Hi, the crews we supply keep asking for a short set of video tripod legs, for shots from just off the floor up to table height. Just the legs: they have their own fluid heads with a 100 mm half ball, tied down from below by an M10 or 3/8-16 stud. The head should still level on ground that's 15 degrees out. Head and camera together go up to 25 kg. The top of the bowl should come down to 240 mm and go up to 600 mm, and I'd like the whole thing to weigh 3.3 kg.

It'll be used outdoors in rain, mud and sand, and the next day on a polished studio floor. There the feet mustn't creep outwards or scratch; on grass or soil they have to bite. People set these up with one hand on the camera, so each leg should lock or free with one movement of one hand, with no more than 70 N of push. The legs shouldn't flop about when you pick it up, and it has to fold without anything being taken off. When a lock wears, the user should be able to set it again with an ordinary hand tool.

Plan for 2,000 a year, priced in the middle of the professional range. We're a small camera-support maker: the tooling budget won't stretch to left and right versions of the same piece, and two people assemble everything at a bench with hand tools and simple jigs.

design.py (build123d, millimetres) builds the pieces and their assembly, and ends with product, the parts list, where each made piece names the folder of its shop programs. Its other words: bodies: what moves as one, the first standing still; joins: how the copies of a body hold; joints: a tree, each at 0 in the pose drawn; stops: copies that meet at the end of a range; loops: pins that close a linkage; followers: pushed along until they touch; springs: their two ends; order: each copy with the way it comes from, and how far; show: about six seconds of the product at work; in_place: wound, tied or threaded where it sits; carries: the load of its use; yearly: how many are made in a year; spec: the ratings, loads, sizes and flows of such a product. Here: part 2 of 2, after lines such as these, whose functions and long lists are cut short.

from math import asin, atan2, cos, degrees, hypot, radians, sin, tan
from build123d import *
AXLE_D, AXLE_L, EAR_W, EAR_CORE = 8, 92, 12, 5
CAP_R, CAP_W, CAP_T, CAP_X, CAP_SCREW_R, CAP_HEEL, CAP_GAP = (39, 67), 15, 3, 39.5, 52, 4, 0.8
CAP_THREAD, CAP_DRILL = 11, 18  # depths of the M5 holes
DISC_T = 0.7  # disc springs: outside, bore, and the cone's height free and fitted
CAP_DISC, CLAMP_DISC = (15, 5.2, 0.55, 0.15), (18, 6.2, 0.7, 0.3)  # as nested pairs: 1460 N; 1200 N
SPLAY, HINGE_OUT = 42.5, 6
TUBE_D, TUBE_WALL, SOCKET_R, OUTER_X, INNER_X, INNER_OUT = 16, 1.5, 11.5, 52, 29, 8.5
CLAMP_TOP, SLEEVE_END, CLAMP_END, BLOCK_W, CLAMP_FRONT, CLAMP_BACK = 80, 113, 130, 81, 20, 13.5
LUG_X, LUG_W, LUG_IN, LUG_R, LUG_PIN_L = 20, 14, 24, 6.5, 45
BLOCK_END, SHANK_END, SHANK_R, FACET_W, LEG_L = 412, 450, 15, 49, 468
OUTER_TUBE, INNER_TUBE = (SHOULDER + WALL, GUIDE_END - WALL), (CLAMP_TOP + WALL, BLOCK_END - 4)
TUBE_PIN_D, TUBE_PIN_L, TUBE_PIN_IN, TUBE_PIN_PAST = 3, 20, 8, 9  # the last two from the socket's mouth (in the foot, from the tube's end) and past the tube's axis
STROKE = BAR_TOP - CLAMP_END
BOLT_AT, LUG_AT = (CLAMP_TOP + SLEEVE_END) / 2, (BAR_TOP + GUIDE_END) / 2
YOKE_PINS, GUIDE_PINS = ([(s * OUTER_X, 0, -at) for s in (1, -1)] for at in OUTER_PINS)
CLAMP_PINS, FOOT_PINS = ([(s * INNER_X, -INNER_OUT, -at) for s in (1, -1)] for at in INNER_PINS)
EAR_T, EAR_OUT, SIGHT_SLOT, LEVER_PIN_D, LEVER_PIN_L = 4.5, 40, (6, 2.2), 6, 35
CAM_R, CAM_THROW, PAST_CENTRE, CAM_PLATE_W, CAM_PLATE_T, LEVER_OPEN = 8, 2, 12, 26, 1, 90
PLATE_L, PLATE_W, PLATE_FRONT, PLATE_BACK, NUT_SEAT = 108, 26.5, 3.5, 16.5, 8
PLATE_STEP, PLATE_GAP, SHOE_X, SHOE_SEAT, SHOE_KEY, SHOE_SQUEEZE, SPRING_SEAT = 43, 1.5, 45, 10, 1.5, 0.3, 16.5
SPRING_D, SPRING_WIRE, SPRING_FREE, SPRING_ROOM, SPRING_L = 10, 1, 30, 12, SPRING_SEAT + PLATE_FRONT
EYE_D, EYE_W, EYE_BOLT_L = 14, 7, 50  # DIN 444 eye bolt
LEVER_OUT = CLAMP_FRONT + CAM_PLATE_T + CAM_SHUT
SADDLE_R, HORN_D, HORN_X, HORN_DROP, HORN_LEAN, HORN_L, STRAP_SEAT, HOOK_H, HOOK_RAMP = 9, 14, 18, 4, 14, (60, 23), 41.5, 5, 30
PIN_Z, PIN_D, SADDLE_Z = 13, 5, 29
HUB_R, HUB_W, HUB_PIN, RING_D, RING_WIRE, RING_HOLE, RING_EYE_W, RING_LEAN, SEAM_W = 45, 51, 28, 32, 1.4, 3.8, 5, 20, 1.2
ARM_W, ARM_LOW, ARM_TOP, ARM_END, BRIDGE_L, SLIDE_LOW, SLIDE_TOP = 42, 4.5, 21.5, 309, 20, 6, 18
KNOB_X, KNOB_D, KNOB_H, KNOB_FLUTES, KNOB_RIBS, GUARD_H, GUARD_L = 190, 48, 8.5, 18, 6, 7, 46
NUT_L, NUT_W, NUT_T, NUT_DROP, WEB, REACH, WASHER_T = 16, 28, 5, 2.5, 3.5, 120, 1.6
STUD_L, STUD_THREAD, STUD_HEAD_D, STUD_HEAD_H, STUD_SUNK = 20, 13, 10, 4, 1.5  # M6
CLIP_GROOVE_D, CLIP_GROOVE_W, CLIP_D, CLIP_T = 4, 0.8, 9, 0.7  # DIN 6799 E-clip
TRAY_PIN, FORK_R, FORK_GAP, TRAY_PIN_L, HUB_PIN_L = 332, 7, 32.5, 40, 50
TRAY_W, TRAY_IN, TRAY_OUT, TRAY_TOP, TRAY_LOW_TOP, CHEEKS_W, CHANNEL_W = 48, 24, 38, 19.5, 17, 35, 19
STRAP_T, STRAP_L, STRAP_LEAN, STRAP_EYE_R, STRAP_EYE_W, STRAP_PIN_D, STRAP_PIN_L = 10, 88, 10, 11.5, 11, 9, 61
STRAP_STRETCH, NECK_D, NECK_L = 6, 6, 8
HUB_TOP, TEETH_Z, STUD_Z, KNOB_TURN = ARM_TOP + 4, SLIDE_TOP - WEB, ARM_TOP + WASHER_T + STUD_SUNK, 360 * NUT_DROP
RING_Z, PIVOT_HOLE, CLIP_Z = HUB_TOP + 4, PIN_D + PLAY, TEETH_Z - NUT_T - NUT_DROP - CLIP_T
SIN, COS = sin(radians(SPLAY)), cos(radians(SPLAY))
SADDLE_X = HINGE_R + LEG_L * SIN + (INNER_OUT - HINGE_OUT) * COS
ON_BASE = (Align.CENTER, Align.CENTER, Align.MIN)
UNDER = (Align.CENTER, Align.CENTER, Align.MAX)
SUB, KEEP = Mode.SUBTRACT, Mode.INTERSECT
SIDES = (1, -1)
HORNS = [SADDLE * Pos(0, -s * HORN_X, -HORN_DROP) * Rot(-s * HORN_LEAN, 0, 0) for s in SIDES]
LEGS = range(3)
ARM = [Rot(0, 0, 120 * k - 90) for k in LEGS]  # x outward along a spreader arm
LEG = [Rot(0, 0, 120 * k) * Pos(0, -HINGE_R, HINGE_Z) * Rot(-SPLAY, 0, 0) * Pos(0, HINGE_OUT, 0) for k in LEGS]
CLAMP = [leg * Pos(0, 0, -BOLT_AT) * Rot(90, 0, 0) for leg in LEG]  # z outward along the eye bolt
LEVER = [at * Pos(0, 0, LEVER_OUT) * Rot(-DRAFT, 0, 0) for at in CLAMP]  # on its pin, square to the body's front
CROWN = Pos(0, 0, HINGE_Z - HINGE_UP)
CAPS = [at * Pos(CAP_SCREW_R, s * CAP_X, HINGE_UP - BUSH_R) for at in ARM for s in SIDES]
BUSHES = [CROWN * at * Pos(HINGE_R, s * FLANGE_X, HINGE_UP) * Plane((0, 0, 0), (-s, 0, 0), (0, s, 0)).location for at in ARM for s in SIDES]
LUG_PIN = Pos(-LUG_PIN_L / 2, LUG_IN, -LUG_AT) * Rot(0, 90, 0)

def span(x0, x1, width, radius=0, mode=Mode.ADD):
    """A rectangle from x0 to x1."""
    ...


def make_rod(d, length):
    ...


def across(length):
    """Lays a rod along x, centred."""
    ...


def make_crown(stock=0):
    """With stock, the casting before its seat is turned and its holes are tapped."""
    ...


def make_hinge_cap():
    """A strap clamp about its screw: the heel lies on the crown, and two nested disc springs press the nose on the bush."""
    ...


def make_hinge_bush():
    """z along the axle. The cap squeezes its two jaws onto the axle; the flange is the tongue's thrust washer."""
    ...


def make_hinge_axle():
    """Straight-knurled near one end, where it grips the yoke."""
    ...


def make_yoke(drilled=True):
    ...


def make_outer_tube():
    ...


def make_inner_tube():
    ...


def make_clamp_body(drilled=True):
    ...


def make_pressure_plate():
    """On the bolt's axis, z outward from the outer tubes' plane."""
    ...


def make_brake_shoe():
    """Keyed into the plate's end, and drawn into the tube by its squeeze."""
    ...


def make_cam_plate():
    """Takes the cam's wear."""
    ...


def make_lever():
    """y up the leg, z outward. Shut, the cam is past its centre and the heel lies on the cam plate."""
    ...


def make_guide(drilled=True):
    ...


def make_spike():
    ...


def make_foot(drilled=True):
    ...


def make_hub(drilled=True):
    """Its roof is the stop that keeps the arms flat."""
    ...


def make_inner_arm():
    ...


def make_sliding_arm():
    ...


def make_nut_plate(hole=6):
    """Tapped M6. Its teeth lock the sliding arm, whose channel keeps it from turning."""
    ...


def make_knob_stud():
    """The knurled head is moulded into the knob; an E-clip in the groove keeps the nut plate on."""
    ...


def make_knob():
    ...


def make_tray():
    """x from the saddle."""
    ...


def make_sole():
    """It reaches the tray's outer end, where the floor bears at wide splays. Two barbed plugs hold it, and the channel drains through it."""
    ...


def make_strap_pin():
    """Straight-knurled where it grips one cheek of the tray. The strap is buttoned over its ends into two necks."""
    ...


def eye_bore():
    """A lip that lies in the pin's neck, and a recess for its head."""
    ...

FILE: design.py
def make_strap():
    """As moulded, x along its pin and y up the strap: its bar is drawn into the foot by as much as it is stretched (35 N at 55 Shore A)."""
    inner, bar = CHEEKS_W / 2 + 0.5, STRAP_SEAT - STRAP_STRETCH
    knee, waist, hip = bar - 9, bar + 4, bar + 17
    with BuildPart() as strap:
        with BuildSketch() as plan:
            with BuildLine():
                Polyline((7, bar), (inner + 0.5, knee), (inner + 0.5, 0), (inner + 10, 0), (inner + 9.5, knee), (22, waist), (24, hip), (21, STRAP_L))
                mirror(about=Plane.YZ)
                Line((-7, bar), (7, bar))
                Line((-21, STRAP_L), (21, STRAP_L))
            make_face()
            for height, radius in ((STRAP_L, 17), (hip, 40), (waist, 5), (knee, 14), (bar, 8)):
                fillet(plan.vertices().filter_by(lambda v: abs(v.Y - height) < 0.01), radius)
            with BuildSketch(mode=SUB) as window:
                with Locations((0, bar + 7)):
                    Trapezoid(32, 26, 86, align=(Align.CENTER, Align.MIN))
                with Locations((0, bar - 17)):
                    Circle(30, mode=SUB)
                fillet(window.vertices().group_by(Axis.Y)[-1], 6)
                fillet(window.vertices().filter_by(lambda v: v.Y < bar + 11), 2)
        extrude(amount=STRAP_T / 2, both=True)
        fillet(strap.faces().filter_by(Plane.XY).edges().filter_by(lambda e: e.center().Y > 1), 1.5)
        with BuildSketch(Plane.YZ.offset(inner)):
            Circle(STRAP_EYE_R)
        mirror(extrude(amount=STRAP_EYE_W), Plane.YZ)
        add([eye_bore(), eye_bore().mirror(Plane.YZ)], mode=SUB)
        with Locations(*[(0, STRAP_L - 9.5, s * (STRAP_T / 2 - 0.5)) for s in SIDES]):  # grip pimples
            Sphere(1.2)
            with GridLocations(7, 7.5, 2, 2):
                Sphere(1.2)
    return strap.part


def make_spring():
    with BuildPart() as spring:
        Cylinder(SPRING_D / 2, SPRING_L, align=ON_BASE)
        Hole(SPRING_D / 2 - SPRING_WIRE)
    return spring.part


# Bought parts
def make_disc_spring(outside, bore, free, fitted):
    """As fitted: flattened from its free height, standing on its rim."""
    with BuildPart() as disc:
        with BuildSketch(Plane.XZ):
            Polygon((outside / 2, 0), (outside / 2, DISC_T), (bore / 2, DISC_T + fitted), (bore / 2, fitted), align=None)
        revolve(axis=Axis.Z)
    return disc.part


def make_spring_pin():
    """Drawn at its hole's size, without the slit."""
    with BuildPart() as pin:
        add(make_rod(TUBE_PIN_D, TUBE_PIN_L))
        Hole(TUBE_PIN_D / 2 - 0.6)
    return pin.part


def make_button_screw():
    """Run in half a turn against its disc springs, so that a leg keeps its splay; a nylon patch holds it and lets it be set again."""
    with BuildPart() as screw:
        with BuildSketch(Plane.XZ):
            with BuildLine():
                shank = Polyline((1.9, 2.75), (0, 2.75), (0, -12), (2.5, -12), (2.5, 0), (4.75, 0), (4.75, 0.4))
                RadiusArc(shank @ 1, shank @ 0, -5)
            make_face()
        revolve(axis=Axis.Z)
    return screw.part


def make_lock_nut():
    """Set so that the shut lever pulls the bolt with about 1200 N; the lever's pin is greased."""
    with BuildPart() as nut:
        with BuildSketch():
            RegularPolygon(5, 6, major_radius=False)
        extrude(amount=5.2)
        Cylinder(4.5, 7, align=ON_BASE)
        Hole(3)
    return nut.part


def make_clip():
    with BuildPart() as clip:
        with BuildSketch():
            Circle(CLIP_D / 2)
            Circle(CLIP_GROOVE_D / 2, mode=SUB)
            span(0, CLIP_D, 0.8 * CLIP_GROOVE_D, mode=SUB)
        extrude(amount=CLIP_T)
    return clip.part


def make_washer():
    with BuildPart() as washer:
        Cylinder(9, WASHER_T, align=ON_BASE)
        Hole(3.2)
    return washer.part


def make_eye_bolt():
    with BuildPart() as bolt:
        Cylinder(3, EYE_BOLT_L, align=UNDER)
        Cylinder(EYE_D / 2, EYE_W, rotation=(0, 90, 0))
        Cylinder(LEVER_PIN_D / 2 + 0.04, EYE_W, rotation=(0, 90, 0), mode=SUB)
    return bolt.part


def make_ring():
    """A split ring of two turns, drawn without its ends."""
    with BuildPart() as ring:
        with BuildSketch(Plane.XZ), Locations(*[((RING_D - RING_WIRE) / 2, s * 0.45 * RING_WIRE) for s in SIDES]):
            Circle(RING_WIRE / 2)
        revolve(axis=Axis.Z)
    return ring.part


if __name__ == "__main__":
    cap, screw, yoke, axle, bush = make_hinge_cap(), make_button_screw(), make_yoke(), make_hinge_axle(), make_hinge_bush()
    outer, inner, tube_pin = make_outer_tube(), make_inner_tube(), make_spring_pin()
    cap_disc, clamp_disc = make_disc_spring(*CAP_DISC), make_disc_spring(*CLAMP_DISC)
    body, plate, shoe, cam_plate, lever = make_clamp_body(), make_pressure_plate(), make_brake_shoe(), make_cam_plate(), make_lever()
    eye_bolt, lever_pin, spring, nut = make_eye_bolt(), make_rod(LEVER_PIN_D, LEVER_PIN_L), make_spring(), make_lock_nut()
    guide, lug_pin, foot, spike = make_guide(), make_rod(PIN_D, LUG_PIN_L), make_foot(), make_spike()
    arm, slider, knob, stud, nut_plate = make_inner_arm(), make_sliding_arm(), make_knob(), make_knob_stud(), make_nut_plate()
    clip, tray, sole, strap, strap_pin = make_clip(), make_tray(), make_sole(), make_strap(), make_strap_pin()
    hub_pin, tray_pin, knob_washer = make_rod(PIN_D, HUB_PIN_L), make_rod(PIN_D, TRAY_PIN_L), make_washer()
    flat, over = Rot(0, 0, 90), Rot(180, 0, 0)
    assembly = Compound(children=[
        CROWN * make_crown(),  # Crown-1
        *[CROWN * at * cap for at in CAPS],  # Hinge cap
        *[CROWN * at * Pos(0, 0, -CAP_T - k * DISC_T) * over * cap_disc for k in range(2) for at in CAPS],  # Cap disc spring
        *[CROWN * at * Pos(0, 0, -CAP_T - 2 * DISC_T - CAP_DISC[3]) * over * screw for at in CAPS],  # Cap screw
        *[at * bush for at in BUSHES],  # Hinge bush
        *[at * yoke for at in LEG],  # Yoke
        *[at * Pos(0, -HINGE_OUT, 0) * across(AXLE_L) * axle for at in LEG],  # Hinge axle
        *[at * Pos(s * OUTER_X, 0, -OUTER_TUBE[0]) * outer for at in LEG for s in SIDES],  # Outer tube
        *[at * Pos(s * INNER_X, -INNER_OUT, -INNER_TUBE[0]) * inner for at in LEG for s in SIDES],  # Inner tube
        *[at * Pos(x, y - TUBE_PIN_PAST, z) * Rot(-90, 0, 0) * tube_pin
          for pins in (YOKE_PINS, CLAMP_PINS, FOOT_PINS, GUIDE_PINS) for at in LEG for x, y, z in pins],  # Tube pin
        *[at * body for at in LEG],  # Clamp body
        *[at * plate for at in CLAMP],  # Pressure plate
        *[at * Rot(0, 0, turn) * shoe for at in CLAMP for turn in (0, 180)],  # Brake shoe
        *[at * Pos(0, 0, CLAMP_FRONT - LEVER_OUT) * cam_plate for at in LEVER],  # Cam plate
        *[at * lever for at in LEVER],  # Lever
        *[at * across(LEVER_PIN_L) * lever_pin for at in LEVER],  # Lever pin
        *[at * Pos(0, 0, LEVER_OUT) * eye_bolt for at in CLAMP],  # Eye bolt
        *[at * Pos(0, 0, -PLATE_FRONT) * spring for at in CLAMP],  # Release spring
        *[at * Pos(0, 0, -NUT_SEAT - k * DISC_T) * over * clamp_disc for at in CLAMP for k in range(2)],  # Clamp disc spring
        *[at * Pos(0, 0, -NUT_SEAT - 2 * DISC_T - CLAMP_DISC[3]) * over * nut for at in CLAMP],  # Lock nut
        *[at * guide for at in LEG],  # Guide
        *[at * LUG_PIN * lug_pin for at in LEG],  # Lug pin
        *[at * foot for at in LEG],  # Foot
        *[at * horn * spike for at in LEG for horn in HORNS],  # Spike
        Pos(0, 0, 0) * make_hub(),  # Hub-1
        Pos(0, 0, RING_Z) * Rot(RING_LEAN, 0, 0) * Pos(0, (RING_D - RING_WIRE) / 2, 0) * make_ring(),  # Ring-1
        *[at * Pos(HUB_PIN, 0, PIN_Z) * flat * across(HUB_PIN_L) * hub_pin for at in ARM],  # Hub pin
        *[at * arm for at in ARM],  # Inner arm
        *[at * slider for at in ARM],  # Sliding arm
        *[at * Pos(KNOB_X, 0, ARM_TOP) * knob_washer for at in ARM],  # Knob washer
        *[at * Pos(KNOB_X, 0, ARM_TOP + WASHER_T) * knob for at in ARM],  # Knob
        *[at * Pos(KNOB_X, 0, STUD_Z) * stud for at in ARM],  # Knob stud
        *[at * Pos(KNOB_X, 0, TEETH_Z) * nut_plate for at in ARM],  # Nut plate
        *[at * Pos(KNOB_X, 0, CLIP_Z) * clip for at in ARM],  # Stud clip
        *[at * Pos(TRAY_PIN, 0, PIN_Z) * flat * across(TRAY_PIN_L) * tray_pin for at in ARM],  # Tray pin
        *[at * Pos(SADDLE_X, 0, 0) * tray for at in ARM],  # Tray
        *[at * Pos(SADDLE_X, 0, 0) * sole for at in ARM],  # Sole
        *[at * Pos(SADDLE_X, 0, SADDLE_Z) * flat * across(STRAP_PIN_L) * strap_pin for at in ARM],  # Strap pin
        *[at * Pos(SADDLE_X, 0, SADDLE_Z) * flat * Rot(90 - STRAP_LEAN, 0, 0) * strap for at in ARM],  # Strap
    ])


def point(at, *xyz):
    return list((at * Pos(*xyz)).position)


def way(at, *xyz):
    return list((at * Pos(*xyz)).position - at.position)


def put(copies, at, *xyz):
    """A step of assembly: the copies come from xyz in the frame at."""
    move = Vector(*way(at, *xyz))
    return {"put": copies, "from": list(move.normalized()), "travel": move.length}


def every(**values):
    """The same setting on all three legs."""
    return {f"{joint} {k + 1}": value for joint, value in values.items() for k in LEGS}


def stance(leg, reach):
    """Standing on the flat spreader; the straps turn as far as the splay changes."""
    return every(leg=leg, reach=reach, fold=0, tray=0, strap=SPLAY - degrees(asin((LEG_L * SIN + reach) / (LEG_L + leg))))


# Hub, arms, trays, legs and crown form closed loops; the hinges of legs 2 and 3 close them at both ends of their axles
bodies, joins, stops, loops, followers, springs = {"hub": ["Hub-1"], "ring": ["Ring-1"]}, [], [], [], [], []
joints = [{"name": "ring", "type": "hinge", "on": "hub", "moves": "ring", "at": [0, 0, RING_Z], "axis": [1, 0, 0], "slack": True}]
leg_groups, crown_steps, spreader_steps, strap_steps = [], [], [], []

for n, (arm, leg, clamp) in enumerate(zip(ARM, LEG, CLAMP), 1):
    def one(*names):
        return [f"{name}-{n}" for name in names]

    def two(name, skip=0):
        return [f"{name}-{skip + 2 * n - 1}", f"{name}-{skip + 2 * n}"]

    outer, inner, shoes, spikes = two("Outer tube"), two("Inner tube"), two("Brake shoe"), two("Spike")
    yoke_pins, clamp_pins, foot_pins, guide_pins = (two("Tube pin", skip) for skip in range(0, 24, 6))
    bushes, discs = two("Hinge bush"), two("Clamp disc spring")
    bodies |= {
        f"arm {n}": one("Inner arm", "Knob washer"),
        f"knob {n}": one("Knob", "Knob stud", "Stud clip"),
        f"nut {n}": one("Nut plate"),
        f"sliding arm {n}": one("Sliding arm", "Tray pin"),
        f"tray {n}": one("Tray", "Sole", "Strap pin"),
        f"strap {n}": one("Strap"),
        f"lower leg {n}": one("Foot", "Clamp body", "Cam plate", "Release spring") + inner + spikes + clamp_pins + foot_pins,
        f"plate {n}": one("Pressure plate", "Eye bolt", "Lock nut") + shoes + discs,
        f"lever {n}": one("Lever", "Lever pin"),
        f"upper leg {n}": one("Yoke", "Hinge axle", "Guide", "Lug pin") + outer + yoke_pins + guide_pins,
    }
    joins += [[*one(*names), how] for *names, how in (
        ("Hinge axle", "Yoke", "press"), ("Lever pin", "Lever", "press"), ("Tray pin", "Sliding arm", "press"), ("Strap pin", "Tray", "press"),
        ("Lug pin", "Guide", "overmould"), ("Knob stud", "Knob", "overmould"), ("Sole", "Tray", "snap"))]
    joins += [[f"Hub pin-{n}", "Hub-1", "press"]]
    joins += [[copy, f"{piece}-{n}", how] for copies, piece, how in (
        (outer, "Yoke", "glue"), (outer, "Guide", "glue"), (inner, "Clamp body", "glue"), (inner, "Foot", "glue"), (shoes, "Pressure plate", "glue"),
        (yoke_pins, "Yoke", "press"), (clamp_pins, "Clamp body", "press"), (foot_pins, "Foot", "press"), (guide_pins, "Guide", "press"),
        (spikes, "Foot", "overmould")) for copy in copies]
    pivot, saddle = way(arm, 0, 1, 0), point(arm, SADDLE_X, 0, SADDLE_Z)
    joints += [
        # The ring draws the legs in to about 9 degrees, where the guide's lugs touch the arms; the hands close the rest
        {"name": f"fold {n}", "type": "hinge", "on": "hub", "moves": f"arm {n}", "at": point(arm, HUB_PIN, 0, PIN_Z), "axis": pivot, "range": [0, 89], "lifted": True,
         "after": every(leg=0, reach=0, foot=17, strap=17)},
        # Slackened, the knob stays on its washer and the nut plate sinks: one turn frees the teeth
        {"name": f"nut {n}", "type": "slide", "on": f"arm {n}", "moves": f"nut {n}", "at": point(arm, KNOB_X, 0, TEETH_Z), "axis": [0, 0, -1], "range": [0, NUT_DROP]},
        {"name": f"knob {n}", "type": "screw", "on": f"nut {n}", "moves": f"knob {n}", "at": point(arm, KNOB_X, 0, TEETH_Z), "axis": [0, 0, 1], "pitch": 1, "range": [0, KNOB_TURN]},
        # The knob clamps the two arms together and draws the nut plate's teeth into the sliding arm: it locks in steps of one tooth
        {"name": f"reach {n}", "type": "slide", "on": f"arm {n}", "moves": f"sliding arm {n}", "at": point(arm, ARM_END, 0, PIN_Z), "axis": way(arm, 1, 0, 0),
         "range": [0, REACH], "after": every(knob=KNOB_TURN, fold=0, tray=0, leg=0), "holds_by": one("Inner arm", "Sliding arm")},
        {"name": f"tray {n}", "type": "hinge", "on": f"sliding arm {n}", "moves": f"tray {n}", "at": point(arm, TRAY_PIN, 0, PIN_Z), "axis": pivot, "range": [-90, 0], "lifted": True,
         "after": every(leg=0, reach=0, fold=40)},
        # Hooked on, the strap is taken round by the foot; pulled over the hook, it lies outward
        {"name": f"strap {n}", "type": "hinge", "on": f"tray {n}", "moves": f"strap {n}", "at": saddle, "axis": pivot, "range": [-28, 105], "holds_by": one("Strap", "Foot")},
        # The foot's arch only rests on the saddle, and lifts off once the strap is pulled aside
        {"name": f"foot {n}", "type": "hinge", "on": f"tray {n}", "moves": f"lower leg {n}", "at": saddle, "axis": pivot, "range": [-28, 77]},
        # Both outer tubes are gripped, each between its sleeve in the body and a shoe
        {"name": f"leg {n}", "type": "slide", "on": f"lower leg {n}", "moves": f"upper leg {n}", "at": point(leg, 0, 0, -BOLT_AT), "axis": way(leg, 0, 0, 1),
         "range": [0, STROKE], "after": every(lever=LEVER_OPEN, fold=0, tray=0, reach=0), "holds_by": [f"Clamp body-{n}", outer[0]]},
        # The plate also rocks a little on the bolt, so that both shoes press alike
        {"name": f"plate {n}", "type": "slide", "on": f"lower leg {n}", "moves": f"plate {n}", "at": point(clamp, 0, 0, 0), "axis": way(clamp, 0, 0, -1), "range": [-0.05, 1.6]},
        # The hand pushes the lever home; friction and the cam's lead past centre keep it there
        {"name": f"lever {n}", "type": "hinge", "on": f"plate {n}", "moves": f"lever {n}", "at": point(clamp, 0, 0, LEVER_OUT), "axis": way(clamp, -1, 0, 0),
         "range": [0, LEVER_OPEN], "holds_by": one("Lever", "Cam plate")},
    ]
    # All three legs hinge alike: the bushes' friction steadies them, and the spreader sets their splay
    if n == 1:
        joints += [{"name": "splay", "type": "hinge", "on": "upper leg 1", "moves": "crown", "at": point(leg, 0, -HINGE_OUT, 0), "axis": pivot, "range": [-44, 48]}]
    else:
        loops += [{"between": [f"upper leg {n}", "crown"], "at": point(leg, s * CAP_X, -HINGE_OUT, 0), "axis": pivot} for s in SIDES]
    stops += [{"joint": f"{joint} {n}", "at": at, "between": copies} for joint, at, copies in (
        ("fold", 0, ["Hub-1", f"Inner arm-{n}"]), ("reach", 0, one("Inner arm", "Sliding arm")), ("reach", REACH, one("Knob stud", "Sliding arm")),
        ("leg", 0, one("Foot", "Guide")), ("leg", STROKE, one("Clamp body", "Guide")), ("lever", 0, one("Lever", "Cam plate")))]
    followers += [{"joint": f"plate {n}", "between": one("Lever", "Cam plate"), "toward": 1}, {"joint": f"nut {n}", "between": one("Knob", "Knob washer"), "toward": 1}]
    springs += [{"copy": f"Release spring-{n}", "from": [f"lower leg {n}", point(clamp, 0, 0, SPRING_SEAT)], "to": [f"plate {n}", point(clamp, 0, 0, -PLATE_FRONT)]}]
    # Lug pin, spikes and knob stud are laid in the moulds; here the mouldings are put over them
    leg_groups += [
        {"group": f"lever {n}", "steps": [{"put": one("Lever")}, put(one("Eye bolt"), clamp, 0, 0, -30), put(one("Lever pin"), clamp, 40, 0, 0)]},
        {"group": f"plate {n}", "steps": [{"put": one("Pressure plate")}, put(shoes, clamp, 0, 0, 20)]},
        {"group": f"guide {n}", "steps": [{"put": one("Lug pin")}, put(one("Guide"), leg, 0, 0, 40)]},
        {"group": f"foot {n}", "steps": [{"put": spikes}, put(one("Foot"), leg, 0, 0, 40)]},
        {"group": f"leg {n}", "steps": [
            {"put": one("Yoke")}, put(one("Hinge axle"), leg, AXLE_L, 0, 0), put(outer, leg, 0, 0, -50), put(yoke_pins, leg, 0, 25, 0),
            put(one("Clamp body"), leg, 0, 0, -320), put(inner, leg, 0, 0, -60), put(clamp_pins, leg, 0, 25, 0),
            put([f"@guide {n}"], leg, 0, 0, -80), put(guide_pins, leg, 0, 25, 0), put([f"@foot {n}"], leg, 0, 0, -50), put(foot_pins, leg, 0, 25, 0),
            put(one("Cam plate"), clamp, 0, 0, 30), put([f"@lever {n}"], clamp, 0, 0, 70), put(one("Release spring"), clamp, 0, 0, -45),
            put([f"@plate {n}"], clamp, 0, 0, -30), *[put([disc], clamp, 0, 0, -20) for disc in discs], put(one("Lock nut"), clamp, 0, 0, -20),
            *[put([bush], arm, 0, s * 20, 0) for bush, s in zip(bushes, SIDES)]]},
        {"group": f"knob {n}", "steps": [{"put": one("Knob stud")}, put(one("Knob"), arm, 0, 0, 20)]},
    ]
    spreader_steps += [
        put(one("Inner arm"), arm, 40, 0, 0), put(one("Hub pin"), arm, 0, 60, 0), put(one("Sliding arm"), arm, 280, 0, 0), put(one("Nut plate"), arm, 0, 0, -20),
        put(one("Knob washer"), arm, 0, 0, 20), put([f"@knob {n}"], arm, 0, 0, 30), {"put": one("Stud clip"), "path": [way(arm, -8, 0, 0), way(arm, 0, 0, -10)]},
        put(one("Tray"), arm, 30, 0, 0), put(one("Tray pin"), arm, 0, 50, 0), put(one("Sole"), arm, 0, 0, -10), put(one("Strap pin"), arm, 0, 70, 0)]
    crown_steps += [
        put([f"@leg {n}"], arm, 0, 0, -40), {"put": two("Hinge cap"), "path": [way(arm, 0, 0, -3.5), way(arm, -10, 0, 0), way(arm, 0, 0, -60)]},
        put(two("Cap disc spring"), arm, 0, 0, -10), put(two("Cap disc spring", 6), arm, 0, 0, -9), put(two("Cap screw"), arm, 0, 0, -30)]
    # The strap's legs are spread and buttoned onto the pin; then it is pulled over the foot's hook
    strap_steps += [{"put": one("Strap"), "in_place": "opened"}]
bodies["crown"] = ["Crown-1", *[f"{name}-{n}" for name in ("Hinge bush", "Hinge cap", "Cap disc spring", "Cap screw") for n in range(1, 7)],
                   *[f"Cap disc spring-{n}" for n in range(7, 13)]]

NYLON, PAINT, ANODISED, STAINLESS = ("PA6-GF30", "#38393b plastic"), "#333436 paint", "black anodised", "stainless steel"
MADE = {
    **dict.fromkeys(("Yoke", "Clamp body", "Lever", "Guide", "Foot", "Hub", "Inner arm", "Sliding arm", "Knob", "Tray"), NYLON),
    **dict.fromkeys(("Crown", "Pressure plate"), ("aluminium A380", PAINT)),
    **dict.fromkeys(("Outer tube", "Inner tube", "Strap pin"), ("aluminium 6061-T6", ANODISED)),
    **dict.fromkeys(("Hinge axle", "Spike", "Knob stud"), ("stainless steel 303", STAINLESS)),
    **dict.fromkeys(("Cam plate", "Release spring"), ("stainless steel 304", STAINLESS)),
    **dict.fromkeys(("Strap", "Sole"), ("rubber EPDM", "black rubber")),
    "Hinge cap": ("steel C45", "zinc steel"), "Nut plate": ("sintered stainless steel", STAINLESS), "Brake shoe": ("TPU", "black rubber"),
    "Hinge bush": ("acetal (POM)", "black plastic"),
}
BOUGHT = {
    "Cap screw": "ISO7380 M5x12", "Stud clip": "DIN6799 4", "Lock nut": "ISO7040 M6", "Tube pin": "spring pin ISO 8752 3 x 20",
    "Cap disc spring": "disc spring 15 x 5.2 x 0.7, free height 1.25", "Clamp disc spring": "disc spring 18 x 6.2 x 0.7, free height 1.4",
    "Knob washer": "large washer ISO 7093 M6", "Eye bolt": "eye bolt DIN 444 M6 x 50", "Ring": "split ring 32 x 1.4", "Lug pin": "ISO2338 5x45",
    # Grooved pins are drawn at their holes' size, without the ridges that hold them
    "Lever pin": "grooved pin ISO 8745 6 x 35", "Hub pin": "grooved pin ISO 8745 5 x 50", "Tray pin": "grooved pin ISO 8745 5 x 40",
}
pieces = {name: {"folder": name.lower().replace(" ", "_"), "material": material, "finish": finish} for name, (material, finish) in MADE.items()}
pieces |= {name: {"bought": part, "material": "stainless steel 303" if name.endswith("pin") else "stainless steel 304", "finish": STAINLESS}
           for name, part in BOUGHT.items()}
for name in ("Tube pin", "Cap disc spring", "Clamp disc spring"):
    pieces[name]["material"] = "stainless spring steel 301"
pieces["Eye bolt"]["threads"] = [{"male": True, "d": 6, "pitch": 1, "from": [0, 0, 18 - EYE_BOLT_L], "to": [0, 0, -EYE_BOLT_L]}]
pieces["Crown"]["threads"] = [{"male": False, "d": 5, "pitch": 0.8, "from": point(at, 0, 0, CAP_GAP), "to": point(at, 0, 0, CAP_GAP + CAP_THREAD)} for at in CAPS]
pieces["Nut plate"]["threads"] = [{"male": False, "d": 6, "pitch": 1, "from": [0, 0, 0], "to": [0, 0, -NUT_T]}]
pieces["Knob stud"]["threads"] = [{"male": True, "d": 6, "pitch": 1, "from": [0, 0, -STUD_L], "to": [0, 0, STUD_THREAD - STUD_L]}]

product = {
    "name": "Short twin-tube video tripod with ground spreader",
    "yearly": 2000,
    "pieces": pieces,
    "bodies": bodies,
    "joins": joins,
    "joints": joints,
    "stops": stops,
    "loops": loops,
    "followers": followers,
    "springs": springs,
    "order": [*leg_groups, {"group": "tripod", "steps": [{"put": ["Crown-1"]}, *crown_steps]},
              {"put": ["Hub-1"]}, {"put": ["Ring-1"], "in_place": "opened"}, *spreader_steps, put(["@tripod"], CROWN, 0, 0, 50), *strap_steps],
    "show": [{"move": every(lever=LEVER_OPEN), "seconds": 0.8}, {"move": stance(STROKE, 0), "seconds": 2},
             {"move": every(lever=0, knob=KNOB_TURN), "seconds": 0.8}, {"move": stance(STROKE, REACH), "seconds": 1.8},
             {"move": every(knob=0), "seconds": 0.6}],
    "carries": [{"on": ["Crown-1"], "newtons": 300}],
    "spec": {"grams": 3300, "use": "outdoor",
             "loads": [{"joint": "lever 1", "newtons": 70}, {"joint": "leg 1", "newtons": 600}, {"joint": "reach 1", "newtons": 400}]},
}
